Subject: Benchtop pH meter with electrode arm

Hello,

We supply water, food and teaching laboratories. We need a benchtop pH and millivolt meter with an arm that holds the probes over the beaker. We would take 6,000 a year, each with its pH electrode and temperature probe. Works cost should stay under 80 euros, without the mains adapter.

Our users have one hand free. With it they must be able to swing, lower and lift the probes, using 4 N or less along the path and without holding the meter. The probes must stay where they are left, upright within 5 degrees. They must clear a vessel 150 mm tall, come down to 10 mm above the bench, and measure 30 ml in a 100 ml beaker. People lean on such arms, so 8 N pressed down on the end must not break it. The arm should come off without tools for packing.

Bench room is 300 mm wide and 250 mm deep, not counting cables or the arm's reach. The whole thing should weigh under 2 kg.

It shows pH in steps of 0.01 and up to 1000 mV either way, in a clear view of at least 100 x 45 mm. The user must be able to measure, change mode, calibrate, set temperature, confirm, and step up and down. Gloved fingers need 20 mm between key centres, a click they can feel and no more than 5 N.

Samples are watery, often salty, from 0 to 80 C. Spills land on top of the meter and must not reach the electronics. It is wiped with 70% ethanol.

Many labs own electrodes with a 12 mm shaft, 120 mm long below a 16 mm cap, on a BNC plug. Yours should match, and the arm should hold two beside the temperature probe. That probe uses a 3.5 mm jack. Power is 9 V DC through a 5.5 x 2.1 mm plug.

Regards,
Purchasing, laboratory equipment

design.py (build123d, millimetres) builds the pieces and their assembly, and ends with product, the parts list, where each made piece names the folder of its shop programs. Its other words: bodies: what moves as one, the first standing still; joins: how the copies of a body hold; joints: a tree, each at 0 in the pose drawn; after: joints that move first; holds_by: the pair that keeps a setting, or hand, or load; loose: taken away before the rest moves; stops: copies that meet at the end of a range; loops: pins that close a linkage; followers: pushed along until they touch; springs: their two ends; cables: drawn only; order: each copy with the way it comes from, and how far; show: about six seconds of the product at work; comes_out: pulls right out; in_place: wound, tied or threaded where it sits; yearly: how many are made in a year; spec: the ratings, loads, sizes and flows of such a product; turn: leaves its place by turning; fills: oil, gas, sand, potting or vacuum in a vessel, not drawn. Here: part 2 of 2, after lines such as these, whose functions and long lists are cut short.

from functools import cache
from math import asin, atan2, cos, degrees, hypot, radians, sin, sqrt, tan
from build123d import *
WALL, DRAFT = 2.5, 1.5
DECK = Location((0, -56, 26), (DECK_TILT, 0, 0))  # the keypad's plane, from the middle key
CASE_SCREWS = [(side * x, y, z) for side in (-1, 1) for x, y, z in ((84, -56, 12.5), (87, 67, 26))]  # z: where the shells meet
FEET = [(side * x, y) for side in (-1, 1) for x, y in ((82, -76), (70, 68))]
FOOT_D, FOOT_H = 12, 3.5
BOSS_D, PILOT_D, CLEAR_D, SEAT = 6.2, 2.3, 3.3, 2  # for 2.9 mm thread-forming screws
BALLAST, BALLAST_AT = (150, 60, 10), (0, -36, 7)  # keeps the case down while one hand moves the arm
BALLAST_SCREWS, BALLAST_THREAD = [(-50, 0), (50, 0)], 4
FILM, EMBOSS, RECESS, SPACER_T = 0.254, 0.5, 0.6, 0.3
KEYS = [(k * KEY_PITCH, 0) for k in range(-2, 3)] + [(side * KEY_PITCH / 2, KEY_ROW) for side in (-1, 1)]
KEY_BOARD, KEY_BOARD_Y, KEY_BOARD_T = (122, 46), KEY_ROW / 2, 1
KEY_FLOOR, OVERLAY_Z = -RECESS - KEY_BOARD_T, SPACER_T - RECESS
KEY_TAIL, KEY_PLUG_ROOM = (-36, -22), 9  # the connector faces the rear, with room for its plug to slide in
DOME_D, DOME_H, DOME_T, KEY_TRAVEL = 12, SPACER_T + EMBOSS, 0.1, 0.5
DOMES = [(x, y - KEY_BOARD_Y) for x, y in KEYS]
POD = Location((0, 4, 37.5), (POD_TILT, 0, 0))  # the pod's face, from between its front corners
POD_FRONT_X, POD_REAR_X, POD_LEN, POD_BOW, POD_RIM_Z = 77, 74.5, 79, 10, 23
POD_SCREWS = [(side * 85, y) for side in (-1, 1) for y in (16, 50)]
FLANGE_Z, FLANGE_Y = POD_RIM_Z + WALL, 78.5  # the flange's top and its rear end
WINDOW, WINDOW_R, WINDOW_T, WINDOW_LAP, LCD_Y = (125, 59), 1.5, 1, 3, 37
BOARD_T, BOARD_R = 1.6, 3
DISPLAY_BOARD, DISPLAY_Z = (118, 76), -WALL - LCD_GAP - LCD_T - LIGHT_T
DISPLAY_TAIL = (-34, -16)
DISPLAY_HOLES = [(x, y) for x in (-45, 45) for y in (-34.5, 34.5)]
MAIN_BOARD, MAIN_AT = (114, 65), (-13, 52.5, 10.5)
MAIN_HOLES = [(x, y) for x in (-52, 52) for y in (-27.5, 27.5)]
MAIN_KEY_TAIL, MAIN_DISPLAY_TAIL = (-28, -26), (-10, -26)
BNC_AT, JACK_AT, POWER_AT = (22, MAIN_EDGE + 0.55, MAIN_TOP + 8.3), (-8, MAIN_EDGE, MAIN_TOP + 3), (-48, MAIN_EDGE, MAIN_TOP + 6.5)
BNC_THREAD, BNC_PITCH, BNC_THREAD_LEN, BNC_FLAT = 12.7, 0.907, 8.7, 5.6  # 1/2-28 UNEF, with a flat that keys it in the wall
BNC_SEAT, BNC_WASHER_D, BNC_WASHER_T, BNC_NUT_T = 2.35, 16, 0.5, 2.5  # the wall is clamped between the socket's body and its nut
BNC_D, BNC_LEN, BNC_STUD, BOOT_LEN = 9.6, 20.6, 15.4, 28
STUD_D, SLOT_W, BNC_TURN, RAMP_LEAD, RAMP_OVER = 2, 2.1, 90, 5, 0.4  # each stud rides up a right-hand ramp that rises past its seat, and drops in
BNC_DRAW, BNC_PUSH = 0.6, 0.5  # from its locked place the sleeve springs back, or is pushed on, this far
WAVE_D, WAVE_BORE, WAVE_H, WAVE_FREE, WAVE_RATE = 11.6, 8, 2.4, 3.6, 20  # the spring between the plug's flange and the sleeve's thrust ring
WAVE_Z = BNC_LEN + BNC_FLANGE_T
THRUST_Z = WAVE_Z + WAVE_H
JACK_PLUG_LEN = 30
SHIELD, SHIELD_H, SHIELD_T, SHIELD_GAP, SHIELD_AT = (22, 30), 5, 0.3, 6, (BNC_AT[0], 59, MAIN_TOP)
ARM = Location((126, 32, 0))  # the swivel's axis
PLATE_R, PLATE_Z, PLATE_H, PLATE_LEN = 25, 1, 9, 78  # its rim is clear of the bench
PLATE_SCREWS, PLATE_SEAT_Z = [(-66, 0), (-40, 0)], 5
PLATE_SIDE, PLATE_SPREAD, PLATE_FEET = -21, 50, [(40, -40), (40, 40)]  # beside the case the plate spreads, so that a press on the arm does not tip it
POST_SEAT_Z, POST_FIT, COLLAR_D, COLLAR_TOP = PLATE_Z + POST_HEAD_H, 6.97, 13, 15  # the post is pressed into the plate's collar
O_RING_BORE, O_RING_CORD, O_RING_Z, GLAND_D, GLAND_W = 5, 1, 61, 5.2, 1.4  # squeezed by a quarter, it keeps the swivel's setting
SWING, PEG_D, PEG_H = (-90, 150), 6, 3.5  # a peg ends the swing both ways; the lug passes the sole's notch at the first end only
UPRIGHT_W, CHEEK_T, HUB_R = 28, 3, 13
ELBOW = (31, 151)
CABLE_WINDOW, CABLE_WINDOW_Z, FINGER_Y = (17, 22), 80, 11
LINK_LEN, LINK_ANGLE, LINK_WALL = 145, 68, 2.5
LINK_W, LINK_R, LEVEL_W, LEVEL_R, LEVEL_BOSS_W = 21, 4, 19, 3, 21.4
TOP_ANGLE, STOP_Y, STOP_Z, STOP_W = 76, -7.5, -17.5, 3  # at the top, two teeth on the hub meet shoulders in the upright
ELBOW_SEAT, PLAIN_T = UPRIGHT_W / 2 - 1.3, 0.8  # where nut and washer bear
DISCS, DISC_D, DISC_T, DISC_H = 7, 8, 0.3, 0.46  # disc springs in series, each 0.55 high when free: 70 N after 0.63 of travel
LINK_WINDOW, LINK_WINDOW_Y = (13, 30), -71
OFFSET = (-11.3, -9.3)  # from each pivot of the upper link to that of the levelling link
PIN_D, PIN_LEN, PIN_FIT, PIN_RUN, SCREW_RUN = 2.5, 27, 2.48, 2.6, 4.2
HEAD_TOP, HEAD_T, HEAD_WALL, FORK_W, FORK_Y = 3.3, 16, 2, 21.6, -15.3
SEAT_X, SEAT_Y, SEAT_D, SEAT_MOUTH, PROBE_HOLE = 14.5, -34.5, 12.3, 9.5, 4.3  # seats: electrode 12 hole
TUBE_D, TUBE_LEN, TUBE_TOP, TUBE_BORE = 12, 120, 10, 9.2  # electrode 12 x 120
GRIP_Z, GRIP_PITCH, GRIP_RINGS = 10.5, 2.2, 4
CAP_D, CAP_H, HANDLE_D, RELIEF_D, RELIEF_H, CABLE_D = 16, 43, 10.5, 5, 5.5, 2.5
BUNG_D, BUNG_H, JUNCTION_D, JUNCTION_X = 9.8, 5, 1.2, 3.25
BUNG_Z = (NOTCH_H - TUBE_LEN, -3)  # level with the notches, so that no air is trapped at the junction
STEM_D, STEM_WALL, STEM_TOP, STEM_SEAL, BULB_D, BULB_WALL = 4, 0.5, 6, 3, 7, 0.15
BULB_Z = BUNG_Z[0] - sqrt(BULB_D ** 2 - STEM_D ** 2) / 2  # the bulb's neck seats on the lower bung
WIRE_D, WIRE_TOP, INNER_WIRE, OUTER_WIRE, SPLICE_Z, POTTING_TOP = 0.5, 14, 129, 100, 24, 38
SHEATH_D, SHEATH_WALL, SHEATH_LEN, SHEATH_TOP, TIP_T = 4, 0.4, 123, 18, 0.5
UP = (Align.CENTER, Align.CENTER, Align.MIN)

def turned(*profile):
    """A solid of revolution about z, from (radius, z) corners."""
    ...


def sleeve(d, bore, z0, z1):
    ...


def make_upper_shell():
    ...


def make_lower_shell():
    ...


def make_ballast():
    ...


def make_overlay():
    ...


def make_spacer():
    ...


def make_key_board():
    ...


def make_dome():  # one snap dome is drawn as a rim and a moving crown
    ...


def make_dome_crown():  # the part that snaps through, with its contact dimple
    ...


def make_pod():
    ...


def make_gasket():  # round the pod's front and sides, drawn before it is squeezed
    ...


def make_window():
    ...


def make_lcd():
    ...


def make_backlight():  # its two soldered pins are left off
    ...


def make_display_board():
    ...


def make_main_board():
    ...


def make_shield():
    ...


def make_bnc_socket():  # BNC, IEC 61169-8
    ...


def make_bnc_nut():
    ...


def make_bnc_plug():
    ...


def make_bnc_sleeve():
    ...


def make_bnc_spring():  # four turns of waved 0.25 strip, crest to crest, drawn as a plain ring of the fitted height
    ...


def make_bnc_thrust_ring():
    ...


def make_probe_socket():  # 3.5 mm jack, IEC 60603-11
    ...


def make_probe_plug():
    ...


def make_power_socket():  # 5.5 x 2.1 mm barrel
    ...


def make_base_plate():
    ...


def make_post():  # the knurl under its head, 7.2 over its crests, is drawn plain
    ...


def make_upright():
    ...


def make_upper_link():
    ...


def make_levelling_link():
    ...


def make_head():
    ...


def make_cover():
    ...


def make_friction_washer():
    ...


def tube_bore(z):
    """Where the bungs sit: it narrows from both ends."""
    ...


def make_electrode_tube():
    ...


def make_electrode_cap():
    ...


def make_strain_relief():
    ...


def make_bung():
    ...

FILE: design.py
def make_stem():  # a bulb of lithium pH glass on an insulating stem, filled and fused shut round its wire
    with BuildPart() as p:
        for bulb, stem, top, mode in ((BULB_D, STEM_D, STEM_TOP, Mode.ADD), (BULB_D - 2 * BULB_WALL, STEM_D - 2 * STEM_WALL, STEM_TOP - STEM_SEAL, Mode.SUBTRACT)):
            with Locations((0, 0, BULB_Z)):
                Sphere(bulb / 2, mode=mode)
                Cylinder(stem / 2, top - BULB_Z, align=UP, mode=mode)
        add(make_inner_wire(), mode=Mode.SUBTRACT)
    return p.part


def make_junction():  # flush with the bung's outer face
    return sleeve(JUNCTION_D, 0, 0, BUNG_H + 2)


def make_inner_wire():
    return sleeve(WIRE_D, 0, WIRE_TOP - INNER_WIRE, WIRE_TOP)


def make_reference_wire():  # its sleeve seals in the upper bung, as the junction does in the lower
    with BuildPart() as p:
        add(sleeve(WIRE_D, 0, WIRE_TOP - OUTER_WIRE, WIRE_TOP))
        add(sleeve(JUNCTION_D, 0, BUNG_Z[1] - 2, BUNG_Z[1] + BUNG_H + 2))
    return p.part


def make_potting():  # it stands on the upper bung and fills the cap over the splice and the cable's jacket
    z = BUNG_Z[1] + BUNG_H
    with BuildPart() as p:
        add(turned((0, z), (tube_bore(z) / 2, z), (TUBE_BORE / 2, TUBE_TOP), (TUBE_D / 2, TUBE_TOP), (TUBE_D / 2, POTTING_TOP), (0, POTTING_TOP)))
        add([make_electrode_cap(), sleeve(STEM_D, 0, z, STEM_TOP), make_inner_wire(), make_reference_wire().moved(Pos(JUNCTION_X, 0, 0)),
             sleeve(CABLE_D, 0, SPLICE_Z, POTTING_TOP)], mode=Mode.SUBTRACT)
    return p.part


# ---- Temperature probe

def make_handle():
    r, bore = HANDLE_D / 2, SHEATH_D / 2
    with BuildPart() as p:
        add(turned((bore + 0.2, 0), (r - 0.6, 0), (r, 9), (r, CAP_H), (RELIEF_D / 2, CAP_H), (1.7, SHEATH_TOP), (bore + 0.03, SHEATH_TOP)))
        fillet(p.edges().group_by(Axis.Z)[-1].sort_by(SortBy.RADIUS)[-1], 2)
        with Locations(*[(0, 0, GRIP_Z + GRIP_PITCH * k) for k in range(GRIP_RINGS)]):  # grip rings
            Torus(r + 0.2, 0.6, mode=Mode.SUBTRACT)
    return p.part


def make_sheath():  # its welded tip is drawn without the bead
    return sleeve(SHEATH_D, SHEATH_D - 2 * SHEATH_WALL, TIP_T - SHEATH_LEN, SHEATH_TOP)


def make_sheath_tip():
    return sleeve(SHEATH_D, 0, 0, TIP_T)


def make_thermistor():
    return turned((0, 0), (1.1, 0), (1.55, 0.8), (1.55, 5), (1, 7), (0, 7))


# ---- Standard parts

def tapping_screw(d, length, head_d, head_h):
    return turned((0, -length), (0.1 * d, -length), (d / 2, 0.8 * d - length), (d / 2, 0), (head_d / 2, 0), (head_d / 2, 0.6 * head_h), (0.33 * head_d, head_h), (0, head_h))


def button_screw(length):  # M4
    return turned((0, -length), (2, -length), (2, 0), (3.8, 0), (3.8, 0.3), (3.3, 1), (1.55, 2.2), (0, 2.2))


def make_elbow_nut():
    with BuildPart() as p:
        with BuildSketch():
            RegularPolygon(3.5, 6, major_radius=False)
        extrude(amount=3.2)
        add(turned((0, 3.2), (3.3, 3.2), (2.8, 5), (0, 5)))
        Cylinder(2, 5, align=UP, mode=Mode.SUBTRACT)
    return p.part


def make_disc_spring():  # DIN 2093 B 8, as fitted
    return turned((SCREW_RUN / 2, DISC_H - DISC_T), (DISC_D / 2, 0), (DISC_D / 2, DISC_T), (SCREW_RUN / 2, DISC_H))


def make_o_ring():
    with BuildPart() as p:
        Torus((O_RING_BORE + O_RING_CORD) / 2, O_RING_CORD / 2)
    return p.part


def make_foot(height):
    return turned((0, 0), (FOOT_D / 2, 0), (5.05, -height), (0, -height))


# ---- Where things stand

def spot(place, *at):
    return tuple((place * Pos(*at)).position)


def way(place, *along):
    return tuple(Vector(spot(place, *along)) - place.position)


FLIP, TO_REAR = Rot(180, 0, 0), Rot(-90, 0, 0)
TO_RIGHT, TO_LEFT = Location(Plane.YZ), Location(Plane.YZ) * FLIP
HINGE = ARM * Pos(0, *ELBOW)
LINK = HINGE * Rot(-LINK_ANGLE, 0, 0)
LEVEL = Pos(0, *OFFSET) * LINK
HEAD = Pos(spot(LINK, 0, -LINK_LEN, 0))
ELECTRODE = HEAD * Pos(SEAT_X, SEAT_Y, HEAD_TOP)
PROBE = HEAD * Pos(0, SEAT_Y, HEAD_TOP)
MAIN = Pos(MAIN_AT)
DISPLAY = POD * Pos(0, LCD_Y, DISPLAY_Z)
KEYPAD = DECK * Pos(0, KEY_BOARD_Y, KEY_FLOOR)
BNC, JACK, POWER = (Pos(at) * TO_REAR for at in (BNC_AT, JACK_AT, POWER_AT))
CHEEK = UPRIGHT_W / 2
STACK = HINGE * TO_RIGHT * Pos(0, 0, ELBOW_SEAT + PLAIN_T)

if __name__ == "__main__":
    screw, long_screw, small_screw = tapping_screw(2.9, 9.5, 5.5, 2.4), tapping_screw(2.9, 13, 5.5, 2.4), tapping_screw(2.2, 6.5, 4.2, 1.8)
    foot, dome, cover, washer, bung, relief = make_foot(FOOT_H), make_dome(), make_cover(), make_friction_washer(), make_bung(), make_strain_relief()
    crown, pin, disc, plate_foot = make_dome_crown(), sleeve(PIN_D, 0, 0, PIN_LEN), make_disc_spring(), make_foot(PLATE_H - WALL)
    assembly = Compound(children=[
        Location() * make_lower_shell(),  # Lower shell-1
        Location() * make_upper_shell(),  # Upper shell-1
        *[Pos(x, y, z - SEAT) * FLIP * screw for x, y, z in CASE_SCREWS],  # Case screw
        *[Pos(x, y, FOOT_H) * foot for x, y in FEET],  # Foot
        Pos(BALLAST_AT) * make_ballast(),  # Ballast-1
        *[Pos(BALLAST_AT) * Pos(x, y, -WALL) * FLIP * button_screw(8) for x, y in BALLAST_SCREWS],  # Ballast screw
        KEYPAD * make_key_board(),  # Key board-1
        DECK * Pos(0, 0, -RECESS) * make_spacer(),  # Spacer-1
        *[KEYPAD * Pos(x, y, KEY_BOARD_T) * dome for x, y in DOMES],  # Dome
        *[KEYPAD * Pos(x, y, KEY_BOARD_T) * crown for x, y in DOMES],  # Dome crown
        DECK * Pos(0, 0, OVERLAY_Z) * make_overlay(),  # Overlay-1
        POD * make_pod(),  # Display pod-1
        *[Pos(x, y, POD_RIM_Z) * FLIP * screw for x, y in POD_SCREWS],  # Pod screw
        Pos(0, 0, FLANGE_Z) * make_gasket(),  # Gasket-1
        POD * Pos(0, LCD_Y, -WINDOW_T) * make_window(),  # Window-1
        DISPLAY * make_lcd(),  # LCD-1
        DISPLAY * make_backlight(),  # Backlight-1
        DISPLAY * Pos(0, 0, -BOARD_T) * make_display_board(),  # Display board-1
        *[DISPLAY * Pos(x, y, -BOARD_T) * FLIP * small_screw for x, y in DISPLAY_HOLES],  # Display screw
        MAIN * make_main_board(),  # Main board-1
        *[MAIN * Pos(x, y, BOARD_T) * small_screw for x, y in MAIN_HOLES],  # Board screw
        Pos(SHIELD_AT) * Rot(0, 0, 90) * make_shield(),  # Shield-1
        BNC * make_bnc_socket(),  # BNC socket-1
        BNC * Pos(0, 0, BNC_SEAT) * sleeve(BNC_WASHER_D, BNC_THREAD + 0.2, 0, BNC_WASHER_T),  # BNC washer-1
        BNC * Pos(0, 0, BNC_SEAT + BNC_WASHER_T) * make_bnc_nut(),  # BNC nut-1
        BNC * make_bnc_plug(),  # BNC plug-1
        BNC * make_bnc_sleeve(),  # BNC sleeve-1
        BNC * Pos(0, 0, WAVE_Z) * make_bnc_spring(),  # BNC spring-1
        BNC * Pos(0, 0, THRUST_Z) * make_bnc_thrust_ring(),  # BNC thrust ring-1
        JACK * make_probe_socket(),  # Probe socket-1
        JACK * make_probe_plug(),  # Probe plug-1
        POWER * make_power_socket(),  # Power socket-1
        ARM * make_base_plate(),  # Base plate-1
        *[ARM * Pos(x, y, PLATE_SEAT_Z) * FLIP * long_screw for x, y in PLATE_SCREWS],  # Plate screw
        *[ARM * Pos(x, y, PLATE_H - WALL) * plate_foot for x, y in PLATE_FEET],  # Plate foot
        ARM * make_post(),  # Post-1
        ARM * Pos(0, 0, O_RING_Z) * make_o_ring(),  # Swivel ring-1
        ARM * make_upright(),  # Upright-1
        LINK * make_upper_link(),  # Upper link-1
        LEVEL * make_levelling_link(),  # Levelling link-1
        HEAD * make_head(),  # Head-1
        *[at * TO_RIGHT * Pos(0, 0, -PIN_LEN / 2) * pin for at in (HINGE * Pos(0, *OFFSET), HEAD, HEAD * Pos(0, *OFFSET))],  # Pivot pin
        *[HINGE * side * Pos(0, 0, LINK_W / 2) * washer for side in (TO_LEFT, TO_RIGHT)],  # Friction washer
        STACK * Pos(0, 0, -PLAIN_T) * sleeve(9, 4.3, 0, PLAIN_T),  # Plain washer-1
        *[STACK * Pos(0, 0, (k + k % 2) * DISC_H) * Rot(180 * k, 0, 0) * disc for k in range(DISCS)],  # Disc spring
        STACK * Pos(0, 0, DISCS * DISC_H) * button_screw(35),  # Elbow screw-1
        HINGE * TO_LEFT * Pos(0, 0, ELBOW_SEAT) * make_elbow_nut(),  # Elbow nut-1
        *[HINGE * side * Pos(0, 0, CHEEK) * cover for side in (TO_LEFT * Rot(0, 0, 180), TO_RIGHT)],  # Elbow cover
        ELECTRODE * Rot(0, 0, 45) * make_electrode_tube(),  # Electrode tube-1
        ELECTRODE * make_electrode_cap(),  # Electrode cap-1
        *[ELECTRODE * Pos(0, 0, z) * bung for z in BUNG_Z],  # Bung
        ELECTRODE * make_stem(),  # Glass stem-1
        ELECTRODE * Pos(JUNCTION_X, 0, BUNG_Z[0]) * make_junction(),  # Junction-1
        ELECTRODE * make_inner_wire(),  # Inner wire-1
        ELECTRODE * Pos(JUNCTION_X, 0, 0) * make_reference_wire(),  # Reference wire-1
        ELECTRODE * make_potting(),  # Potting-1
        PROBE * make_handle(),  # Probe handle-1
        PROBE * make_sheath(),  # Sheath-1
        PROBE * Pos(0, 0, -SHEATH_LEN) * make_sheath_tip(),  # Sheath tip-1
        PROBE * Pos(0, 0, TIP_T - SHEATH_LEN) * make_thermistor(),  # Thermistor-1
        *[at * Pos(0, 0, CAP_H) * relief for at in (ELECTRODE, PROBE)],  # Strain relief
    ])


def made(name, material, finish, **more):
    return {name: {"folder": name.lower().replace(" ", "_"), "material": material, "finish": finish, **more}}


def copies(name, count):
    return [f"{name}-{k + 1}" for k in range(count)]


def put(names, along=(0, 0, 1), travel=30):
    return {"put": [names] if isinstance(names, str) else names, "from": along, "travel": travel}


def probe_cable(body, at, x, rise, plug, end):
    """From a probe through the clips of link and upright, to its plug."""
    return {"d": CABLE_D, "finish": "black rubber", "through": [
        [body, spot(at, 0, 0, SPLICE_Z), TOP], [body, spot(at, 0, 0, CAP_H + RELIEF_H + 2), TOP],
        ["head", spot(HEAD, 2 * x + 4, 2, rise), REAR],
        ["link", spot(LINK, x + 2, -128, 44), way(LINK, 0, 1, -0.3)],
        ["link", spot(LINK, x, LINK_WINDOW_Y, 0.1), way(LINK, 0, 1, 0)],
        ["upright", spot(HINGE, x, 33, 17), BELOW],
        ["upright", spot(ARM, x, 24, 112), (0, -0.4, -1)],
        ["upright", spot(ARM, x, 7, CABLE_WINDOW_Z), BELOW],
        ["upright", spot(ARM, x, 9, 36), BELOW], ["upright", spot(ARM, x, 24, PLATE_H + 5), (0, 1, -0.4)],
        ["frame", (116 + x, 86, PLATE_H + 3), (-0.4, 1, 0)],
        ["frame", (end[0] + 45, 150 - 2 * x, 2), (-1, 0.2, 0)],
        [plug, end, FRONT]]}


def cores(count):
    return [1.25 * (k - (count - 1) / 2) for k in range(count)]


def lead(body, d, *stations):
    return {"d": d, "finish": "grey plastic", "through": [[body, *station] for station in stations]}


PIVOT_GAP, PIVOT_ANGLE = hypot(*OFFSET), degrees(atan2(OFFSET[1], -OFFSET[0]))
LOWEST = round(PIVOT_ANGLE + degrees(asin((LINK_R + LEVEL_R) / PIVOT_GAP)) - LINK_ANGLE, 1)  # the links close on each other
HIGHEST = TOP_ANGLE - LINK_ANGLE
KEY_NAMES = ["measure key", "mode key", "calibrate key", "temperature key", "enter key", "up key", "down key"]
CROWNS = copies("Dome crown", len(KEYS))
WHITE, BLACK = "#ececf4 plastic", "black plastic"
LEFT, RIGHT, FRONT, REAR, BELOW, TOP = (-1, 0, 0), (1, 0, 0), (0, -1, 0), (0, 1, 0), (0, 0, -1), (0, 0, 1)
OUT, FACE, BEHIND = way(DECK, 0, 0, 1), way(POD, 0, 0, 1), way(POD, 0, 0, -1)
USUAL = "estimated from the usual values for such bought parts"
HALF_CELL = "pH glass half cell 4 x 125, 7 bulb of lithium glass, 250 Mohm, sealed with pH 7 buffer and Ag/AgCl wire"
BNC_PLUG = f"BNC crimp plug with boot and wave spring {WAVE_RATE} N/mm, free length {WAVE_FREE}"
BAYONET = ["BNC sleeve-1", "BNC socket-1"]
NOSE_GRIP = spot(HEAD, 0, -52, HEAD_TOP)
ELBOW_FRICTION = [["Friction washer-1", "Upper link-1"], ["Friction washer-2", "Upper link-1"], *copies("Disc spring", DISCS)]

product = {
    "name": "Benchtop pH meter with electrode arm",
    "yearly": 6000,
    "pieces": {
        **made("Upper shell", "ABS", WHITE), **made("Lower shell", "ABS", WHITE), **made("Display pod", "ABS", WHITE),
        **made("Overlay", "PET", "#d6d6e0 plastic", flexible=True), **made("Spacer", "PET", "clear"), **made("Window", "PC", "clear"),
        **made("Gasket", "foam", "black foam"),  # closed-cell EPDM, with adhesive on its underside
        **made("Key board", "FR4", "green plastic"), **made("Display board", "FR4", "green plastic"), **made("Main board", "FR4", "green plastic"),
        **made("Shield", "steel DC01", "tin"), **made("Ballast", "mild steel S235", "zinc steel"),
        **made("Base plate", "ABS", WHITE), **made("Upright", "ABS", WHITE), **made("Upper link", "ABS", WHITE),
        **made("Levelling link", "ABS", WHITE), **made("Head", "ABS", WHITE), **made("Elbow cover", "PP", WHITE),
        **made("Friction washer", "vulcanised fibre", "grey plastic"), **made("Post", "stainless steel 304", "stainless steel"),
        **made("Electrode tube", "PC", "#4a6a80 plastic"), **made("Electrode cap", "ABS", BLACK), **made("Strain relief", "PVC", BLACK),
        **made("Bung", "silicone", "white rubber"), **made("Potting", "cast epoxy", BLACK),
        **made("Probe handle", "ABS", BLACK), **made("Sheath", "stainless steel 316", "stainless steel"), **made("Sheath tip", "stainless steel 316", "stainless steel"),
        "Glass stem": {"bought": HALF_CELL, "finish": "clear", "material": "glass", "grams": 1.7},
        "Inner wire": {"bought": HALF_CELL, "finish": "silver", "material": "fine silver", "grams": 0.25},
        "Reference wire": {"bought": "Ag/AgCl reference element: silver wire 0.5 x 100, chlorided, with a 1.2 sleeve", "finish": "silver", "material": "fine silver", "grams": 0.2},
        "LCD": {"bought": "segment LCD 127 x 61, 4 x 32 segments, 3.3 V, with pins", "finish": "#cfe4ee plastic", "material": "glass", "grams": 50},
        "Backlight": {"bought": "white LED backlight 127 x 61 x 3, 3 V 0.1 W", "finish": "white plastic", "material": "acrylic", "grams": 25},
        **{name: {"bought": "snap dome switch 12 mm, 2.5 N, under an adhesive label", "finish": "stainless steel", "material": "stainless spring steel 301", "grams": grams} for name, grams in (("Dome", 0.07), ("Dome crown", 0.02))},
        "BNC socket": {"bought": "BNC socket, right angle, insulated, for boards", "finish": "nickel", "material": "brass C360", "grams": 10,
                       "threads": [{"male": True, "d": BNC_THREAD, "pitch": BNC_PITCH, "from": (0, 0, BNC_THREAD_LEN), "to": (0, 0, 0)}]},
        "BNC nut": {"bought": "panel nut 1/2-28 UNEF", "finish": "nickel", "material": "brass C360", "grams": 2,
                    "threads": [{"male": False, "d": BNC_THREAD, "pitch": BNC_PITCH, "from": (0, 0, 0), "to": (0, 0, BNC_NUT_T)}]},
        "BNC washer": {"bought": "panel washer 12.9 x 16 x 0.5", "finish": "nickel", "material": "brass C260", "grams": 0.3},
        "BNC plug": {"bought": BNC_PLUG, "finish": BLACK, "material": "brass C360", "grams": 6},
        "BNC sleeve": {"bought": BNC_PLUG, "finish": "nickel", "material": "brass C360", "grams": 4},
        "BNC spring": {"bought": BNC_PLUG, "finish": "stainless steel", "material": "stainless spring steel 301", "grams": 0.4},
        "BNC thrust ring": {"bought": BNC_PLUG, "finish": "nickel", "material": "brass C260", "grams": 0.3},
        "Probe socket": {"bought": "3.5 mm jack socket for boards", "finish": BLACK, "material": "PA6", "grams": 1},
        "Probe plug": {"bought": "3.5 mm jack plug, moulded", "finish": BLACK, "material": "PVC", "grams": 3},
        "Power socket": {"bought": "DC socket 5.5 x 2.1 for boards, 9 V", "finish": BLACK, "material": "PA6", "grams": 2},
        "Junction": {"bought": "porous ceramic frit 1.2 x 7", "finish": "white plastic", "material": "ceramic Al2O3", "grams": 0.03},
        "Thermistor": {"bought": "NTC thermistor 10 k, glass bead", "finish": BLACK, "material": "glass", "grams": 0.1},
        "Case screw": {"bought": "TAPPING 2.9x9.5"}, "Plate screw": {"bought": "TAPPING 2.9x13"}, "Ballast screw": {"bought": "ISO7380 M4x8"},
        "Pod screw": {"bought": "TAPPING 2.9x9.5"}, "Board screw": {"bought": "TAPPING 2.2x6.5"}, "Display screw": {"bought": "TAPPING 2.2x6.5"},
        "Elbow screw": {"bought": "ISO7380 M4x35"}, "Elbow nut": {"bought": "ISO10511 M4"},
        "Plain washer": {"bought": "ISO7089 M4"}, "Swivel ring": {"bought": "ORING 5x1"},
        "Disc spring": {"bought": "disc spring DIN 2093 B 8, 8 x 4.2 x 0.3", "finish": "blackened steel", "material": "spring steel", "grams": 0.09},
        # The pins are pressed flush, so that the knurl stays in the cheek; knurl and chamfered tip are drawn plain
        "Pivot pin": {"bought": "knurled pin 2.5 x 27, knurl 2.6 x 2 at one end", "finish": "stainless steel", "material": "stainless steel 304", "grams": 1},
        "Foot": {"bought": "FOOT 12x3.5"}, "Plate foot": {"bought": "FOOT 12x6.5"},
    },
    "bodies": {
        "frame": ["Lower shell-1"],
        # The friction washers are free to slip on either face, and count with the upright
        "upright": ["Upright-1", "Pivot pin-1", "Elbow screw-1", "Elbow nut-1", "Plain washer-1", *copies("Disc spring", DISCS), *copies("Friction washer", 2), *copies("Elbow cover", 2)],
        "link": ["Upper link-1"], "leveller": ["Levelling link-1"], "head": ["Head-1", "Pivot pin-2", "Pivot pin-3"],
        "electrode": ["Electrode tube-1", "Electrode cap-1", *copies("Bung", 2), "Glass stem-1", "Junction-1", "Inner wire-1", "Reference wire-1", "Potting-1", "Strain relief-1"],
        "probe": ["Probe handle-1", "Sheath-1", "Sheath tip-1", "Thermistor-1", "Strain relief-2"],
        "bnc plug": ["BNC plug-1", "BNC spring-1"], "bnc ring": ["BNC thrust ring-1"], "bnc sleeve": ["BNC sleeve-1"], "probe plug": ["Probe plug-1"],
        **{key: [name] for key, name in zip(KEY_NAMES, CROWNS)},
    },
    "joins": [
        *[[name, "Lower shell-1", "glue"] for name in copies("Foot", 4)], *[[name, "Base plate-1", "glue"] for name in copies("Plate foot", 2)], ["Post-1", "Base plate-1", "press"],
        ["Gasket-1", "Display pod-1", "glue"],
        ["Key board-1", "Upper shell-1", "glue"], ["Spacer-1", "Key board-1", "glue"], ["Spacer-1", "Upper shell-1", "glue"], ["Overlay-1", "Spacer-1", "glue"],
        *[[name, "Key board-1", "glue"] for name in copies("Dome", len(KEYS))],  # by its own adhesive label, which is left off
        ["Window-1", "Display pod-1", "glue"], ["LCD-1", "Display board-1", "solder"], ["Backlight-1", "Display board-1", "solder"],
        *[[name, "Main board-1", "solder"] for name in ("Shield-1", "BNC socket-1", "Probe socket-1", "Power socket-1")],
        ["Pivot pin-1", "Upright-1", "press"], ["Pivot pin-2", "Head-1", "press"], ["Pivot pin-3", "Head-1", "press"],
        *[[name, "Upright-1", "snap"] for name in copies("Elbow cover", 2)],
        *[[bung, other, "press"] for bung in copies("Bung", 2) for other in ("Electrode tube-1", "Glass stem-1")],
        ["Junction-1", "Bung-1", "press"], ["Reference wire-1", "Bung-2", "press"],
        *[["Potting-1", name, "glue"] for name in ("Electrode tube-1", "Electrode cap-1", "Glass stem-1", "Inner wire-1", "Reference wire-1")],
        # The same cement holds each cable in its relief; cables are only drawn
        ["Electrode cap-1", "Electrode tube-1", "glue"], ["Strain relief-1", "Electrode cap-1", "glue"],
        ["Sheath tip-1", "Sheath-1", "weld"], ["Thermistor-1", "Sheath-1", "glue"], ["Sheath-1", "Probe handle-1", "glue"], ["Strain relief-2", "Probe handle-1", "glue"],
    ],
    "joints": [
        # At the first stop, over the display, a firm pull against the ring lifts the arm off its post; that has no joint
        {"name": "swivel", "type": "hinge", "on": "frame", "moves": "upright", "at": spot(ARM, 0, 0, COLLAR_TOP), "axis": (0, 0, 1), "range": SWING, "holds_by": ["Swivel ring-1", "Upright-1"]},
        {"name": "lift", "type": "hinge", "on": "upright", "moves": "link", "at": spot(HINGE), "axis": LEFT, "range": [LOWEST, HIGHEST], "holds_by": ["Friction washer-2", "Upper link-1"]},
        {"name": "follow", "type": "hinge", "on": "upright", "moves": "leveller", "at": spot(LEVEL), "axis": LEFT},
        {"name": "level", "type": "hinge", "on": "link", "moves": "head", "at": spot(HEAD), "axis": LEFT},
        {"name": "electrode out", "type": "slide", "on": "head", "moves": "electrode", "at": spot(ELECTRODE), "axis": (0, 0, 1), "range": [0, 125], "loose": True},
        {"name": "probe out", "type": "slide", "on": "head", "moves": "probe", "at": spot(PROBE), "axis": (0, 0, 1), "range": [0, 128], "loose": True},
        {"name": "bnc out", "type": "slide", "on": "frame", "moves": "bnc plug", "at": BNC_AT, "axis": REAR, "range": [0, 12], "comes_out": True, "after": {"bnc lock": BNC_TURN}},
        {"name": "bnc latch", "type": "slide", "on": "bnc plug", "moves": "bnc ring", "at": spot(BNC, 0, 0, THRUST_Z), "axis": REAR, "range": [-BNC_PUSH, BNC_DRAW]},
        {"name": "bnc lock", "type": "hinge", "on": "bnc ring", "moves": "bnc sleeve", "at": BNC_AT, "axis": REAR, "range": [0, BNC_TURN], "holds_by": BAYONET},
        {"name": "jack out", "type": "slide", "on": "frame", "moves": "probe plug", "at": JACK_AT, "axis": REAR, "range": [0, 16], "loose": True},
        *[{"name": key, "type": "slide", "on": "frame", "moves": key, "at": spot(DECK, x, y, 0), "axis": way(DECK, 0, 0, -1), "range": [0, KEY_TRAVEL]} for key, (x, y) in zip(KEY_NAMES, KEYS)],
    ],
    "loops": [{"between": ["leveller", "head"], "at": spot(HEAD, 0, *OFFSET), "axis": LEFT}],
    "stops": [{"joint": "lift", "at": at, "between": ["Upper link-1", name]} for at, name in ((LOWEST, "Levelling link-1"), (HIGHEST, "Upright-1"))]
             + [{"joint": "swivel", "at": at, "between": ["Upright-1", "Base plate-1"]} for at in SWING]
             + [{"joint": "bnc lock", "at": at, "between": BAYONET} for at in (0, BNC_TURN)]
             + [{"joint": key, "at": KEY_TRAVEL, "between": [name, "Key board-1"]} for key, name in zip(KEY_NAMES, CROWNS)],
    "followers": [{"joint": "bnc latch", "between": BAYONET, "toward": 1}],
    "springs": [{"copy": "BNC spring-1", "from": ["bnc plug", spot(BNC, 0, 0, WAVE_Z)], "to": ["bnc ring", spot(BNC, 0, 0, THRUST_Z)]}],
    "fills": [{"in": "Electrode tube-1", "of": "water", "litres": 0.0034}, {"in": "Glass stem-1", "of": "water", "litres": 0.0008}],
    "cables": [
        probe_cable("electrode", ELECTRODE, 3, 82, "bnc plug", spot(BNC, 0, 0, BNC_LEN + BOOT_LEN)),
        probe_cable("probe", PROBE, -3, 80, "probe plug", spot(JACK, 0, 0, JACK_PLUG_LEN)),
        *[lead("electrode", 0.6, (spot(ELECTRODE, x, 0, WIRE_TOP), TOP), (spot(ELECTRODE, x / 4, 0, SPLICE_Z), TOP)) for x in (0, JUNCTION_X)],
        *[lead("probe", 0.6, (spot(PROBE, x, 0, 7.5 - SHEATH_LEN), TOP), (spot(PROBE, x, 0, SPLICE_Z), TOP)) for x in (-0.5, 0.5)],
        # The two ribbons end in plugs; their cores are drawn straight to the boards
        *[lead("frame", 0.9, (spot(DECK, KEY_TAIL[0] + x, KEY_TAIL[1], KEY_FLOOR), BELOW), ((x - 37, -64, 18.3), REAR), ((x - 40, -4, 18.3), REAR),
               (spot(MAIN * Pos(MAIN_KEY_TAIL), x, 0, BOARD_T), (0, 1, -1))) for x in cores(8)],
        # Both join pin 1 to pin 1; the display's connector hangs upside down, so its ribbon takes a half twist
        *[lead("frame", 0.9, (spot(DISPLAY * Pos(DISPLAY_TAIL), -x, 0, -BOARD_T), (0, -1, -1)), ((-28, 8 + x, 19), BELOW),
               (spot(MAIN * Pos(MAIN_DISPLAY_TAIL), x, 0, BOARD_T), (0, 1, -1))) for x in cores(6)],
    ],
    "order": [
        # The ribbons are plugged in before the case is closed; cables have no step
        {"put": ["Lower shell-1"]},
        {"group": "main board", "steps": [{"put": ["Main board-1"]}, put(["Shield-1", "BNC socket-1", "Probe socket-1", "Power socket-1"])]},
        {"put": ["@main board"], "path": [(0, -24, 0), (0, 0, 30)]},
        put("BNC washer-1", REAR), put("BNC nut-1", REAR), put(copies("Board screw", 4)), put("Ballast-1"), put(copies("Ballast screw", 2), BELOW),
        {"group": "pod", "steps": [
            {"put": ["Display pod-1"]}, put("Window-1", FACE), put("Gasket-1", travel=40),
            {"group": "display", "steps": [{"put": ["Display board-1"]}, put("Backlight-1", FACE), put("LCD-1", FACE)]},
            put("@display", BEHIND, 40), put(copies("Display screw", 4), BEHIND)]},
        {"group": "top", "steps": [
            {"put": ["Upper shell-1"]}, put("@pod", BELOW, 60), put(copies("Pod screw", 4), BELOW),
            put("Key board-1", OUT), put("Spacer-1", OUT), *[put([f"Dome-{k + 1}", name], OUT) for k, name in enumerate(CROWNS)], put("Overlay-1", OUT)]},
        put("@top", travel=40), put(copies("Case screw", 4), BELOW, 40), put(copies("Foot", 4), BELOW),
        {"group": "plate", "steps": [{"put": ["Base plate-1"]}, put("Post-1", BELOW, 70), put("Swivel ring-1"), put(copies("Plate foot", 2), BELOW)]},
        put("@plate", BELOW, 70), put(copies("Plate screw", 2), BELOW),
        {"group": "arm", "steps": [
            {"put": ["Upright-1"]}, put("Levelling link-1"), put("Pivot pin-1", RIGHT),
            {"group": "hub", "steps": [{"put": ["Upper link-1"]}, put("Friction washer-1", LEFT), put("Friction washer-2", RIGHT)]},
            put("@hub", REAR), put("Elbow nut-1", LEFT), *[put(name, RIGHT) for name in ("Plain washer-1", *copies("Disc spring", DISCS))], put("Elbow screw-1", RIGHT, 40),
            put("Elbow cover-1", LEFT), put("Elbow cover-2", RIGHT), put("Head-1", FRONT), put(["Pivot pin-2", "Pivot pin-3"], RIGHT)]},
        {**put("@arm", travel=65), "turn": {"at": spot(ARM), "axis": (0, 0, 1), "angle": SWING[0]}},

        # The tube is filled before the upper bung goes in; fills have no step
        {"group": "electrode", "steps": [
            {"put": ["Electrode tube-1"]},
            {"group": "half cell", "steps": [{"put": ["Glass stem-1", "Inner wire-1"]}, put("Bung-1", travel=135), put("Junction-1")]},
            put("@half cell", BELOW, 140), put("Bung-2"), put("Reference wire-1", travel=110),
            put("Electrode cap-1"), {"put": ["Potting-1"], "in_place": "poured"}, put("Strain relief-1")]},
        put("@electrode", travel=130),
        {"group": "probe", "steps": [
            {"put": ["Sheath-1"]}, put("Sheath tip-1", BELOW), put("Thermistor-1", travel=150), put("Probe handle-1"), put("Strain relief-2")]},
        put("@probe", travel=130),
        {**put(["BNC plug-1", "BNC sleeve-1", "BNC spring-1", "BNC thrust ring-1"], REAR), "turn": {"at": BNC_AT, "axis": REAR, "angle": BNC_TURN}},
        put("Probe plug-1", REAR),
    ],
    "show": [
        {"move": {"measure key": KEY_TRAVEL}, "seconds": 0.3}, {"move": {"measure key": 0}, "light": True, "seconds": 0.3},
        {"move": {"swivel": 30}, "seconds": 1}, {"move": {"lift": -70}, "seconds": 1.8},
        {"light": True, "seconds": 0.8}, {"move": {"lift": 0}, "seconds": 1.3}, {"move": {"swivel": 0}, "seconds": 0.7},
    ],
    "spec": {
        "volts": 9, "watts": 0.5,  # from a mains adapter
        "mates": [["Electrode tube-1", "electrode 12"], ["Head-1", "electrode 12 hole"]],
        "wetted": ["Electrode tube-1", "Glass stem-1", "Bung-1", "Junction-1", "Sheath-1", "Sheath tip-1"], "meets": ["water"], "range_c": [0, 80],
        "loads": [{"on": "Head-1", "newtons": 8, "way": BELOW, "at": NOSE_GRIP}, {"joint": "lift", "newtons": 15}],
        "acts": [
            {"act": "load the electrode", "joint": "electrode out", "from": 125, "to": 0, "grip": "Electrode cap-1", "at": spot(ELECTRODE, 0, 0, 25), "hold": "Head-1",
             "by": [["Electrode tube-1", "Head-1"]], "curve": [[125, -0.2], [0, -0.2]], "source": "worked"},
            {"act": "load the temperature probe", "joint": "probe out", "from": 128, "to": 0, "grip": "Probe handle-1", "at": spot(PROBE, 0, 0, 25), "hold": "Head-1",
             "by": [["Sheath-1", "Head-1"]], "curve": [[128, -0.1], [0, -0.1]], "source": "worked"},
            {"act": "push the BNC plug on", "joint": "bnc out", "from": 12, "to": 0, "grip": "BNC plug-1", "at": spot(BNC, 0, 0, BNC_LEN + 10), "hold": "Upper shell-1",
             "by": ["contact springs of the bought socket"], "curve": [[12, 0], [7, 0], [6, 5], [0, 10]], "source": USUAL},
            # The ramps squeeze the spring, the studs click into their seats, and the hand meets the slots' ends
            {"act": "lock the BNC plug", "joint": "bnc lock", "from": BNC_TURN, "to": 0, "grip": "BNC sleeve-1", "at": spot(BNC, 7.2, 0, BNC_LEN + 1.5), "hold": "Upper shell-1",
             "by": ["BNC spring-1", BAYONET, ["BNC sleeve-1", "BNC thrust ring-1"]], "curve": [[BNC_TURN, 32], [73, 32], [72, 43], [9, 106], [1.5, -23], [0, 150]], "source": "worked"},
            {"act": "plug in the temperature probe", "joint": "jack out", "from": 16, "to": 0, "grip": "Probe plug-1", "at": spot(JACK, 0, 0, 15), "hold": "Upper shell-1",
             "by": ["contact leaves of the bought socket"], "curve": [[16, 0], [8, 3], [3, 10], [1, 4], [0, 12]], "source": USUAL},
            {"act": "plug in the mains adapter", "mate": "DC plug 5.5 x 2.1", "from": 9.5, "to": 0, "at": POWER_AT, "hold": "Upper shell-1",
             "by": ["contact leaves of the bought socket"], "curve": [[9.5, 0], [6, 8], [0, 8]], "source": USUAL},
            # The finger presses the overlay's embossed key, which bends and pushes the crown
            {"act": "key press", "joint": "measure key", "from": 0, "to": KEY_TRAVEL, "grip": "Dome crown-1", "at": spot(DECK, *KEYS[0], OVERLAY_Z + EMBOSS + FILM), "hold": "Upper shell-1",
             "by": ["snap of the bought dome", "bending of the embossed film"], "curve": [[0, 0], [0.25, 3.7], [0.45, 3], [KEY_TRAVEL, 4]], "source": USUAL},
            # The ring presses with about 15 N all round and drags with 30 N mm, the bearings with 10
            {"act": "swing the arm over the beaker", "joint": "swivel", "from": 0, "to": 60, "grip": "Head-1", "at": NOSE_GRIP, "hold": "Upper shell-1",
             "by": [["Swivel ring-1", "Upright-1"], ["Upright-1", "Post-1"]], "curve": [[0, 0.8], [2, 0.6], [60, 0.6]], "source": "worked"},
            # The elbow is set to 280 N mm, about 70 N on the disc springs: three times the loaded arm's 86 N mm
            {"act": "lower the probes", "joint": "lift", "from": 0, "to": -70, "grip": "Head-1", "at": NOSE_GRIP, "hold": "Upper shell-1",
             "by": ELBOW_FRICTION, "curve": [[0, 2], [-2, 1.7], [-70, 1.3]], "source": "worked"},
            {"act": "raise the probes", "joint": "lift", "from": -70, "to": 0, "grip": "Head-1", "at": NOSE_GRIP, "hold": "Upper shell-1",
             "by": ELBOW_FRICTION, "curve": [[-70, 2.8], [-68, 2.5], [0, 2.1]], "source": "worked"},
        ],
    },
}
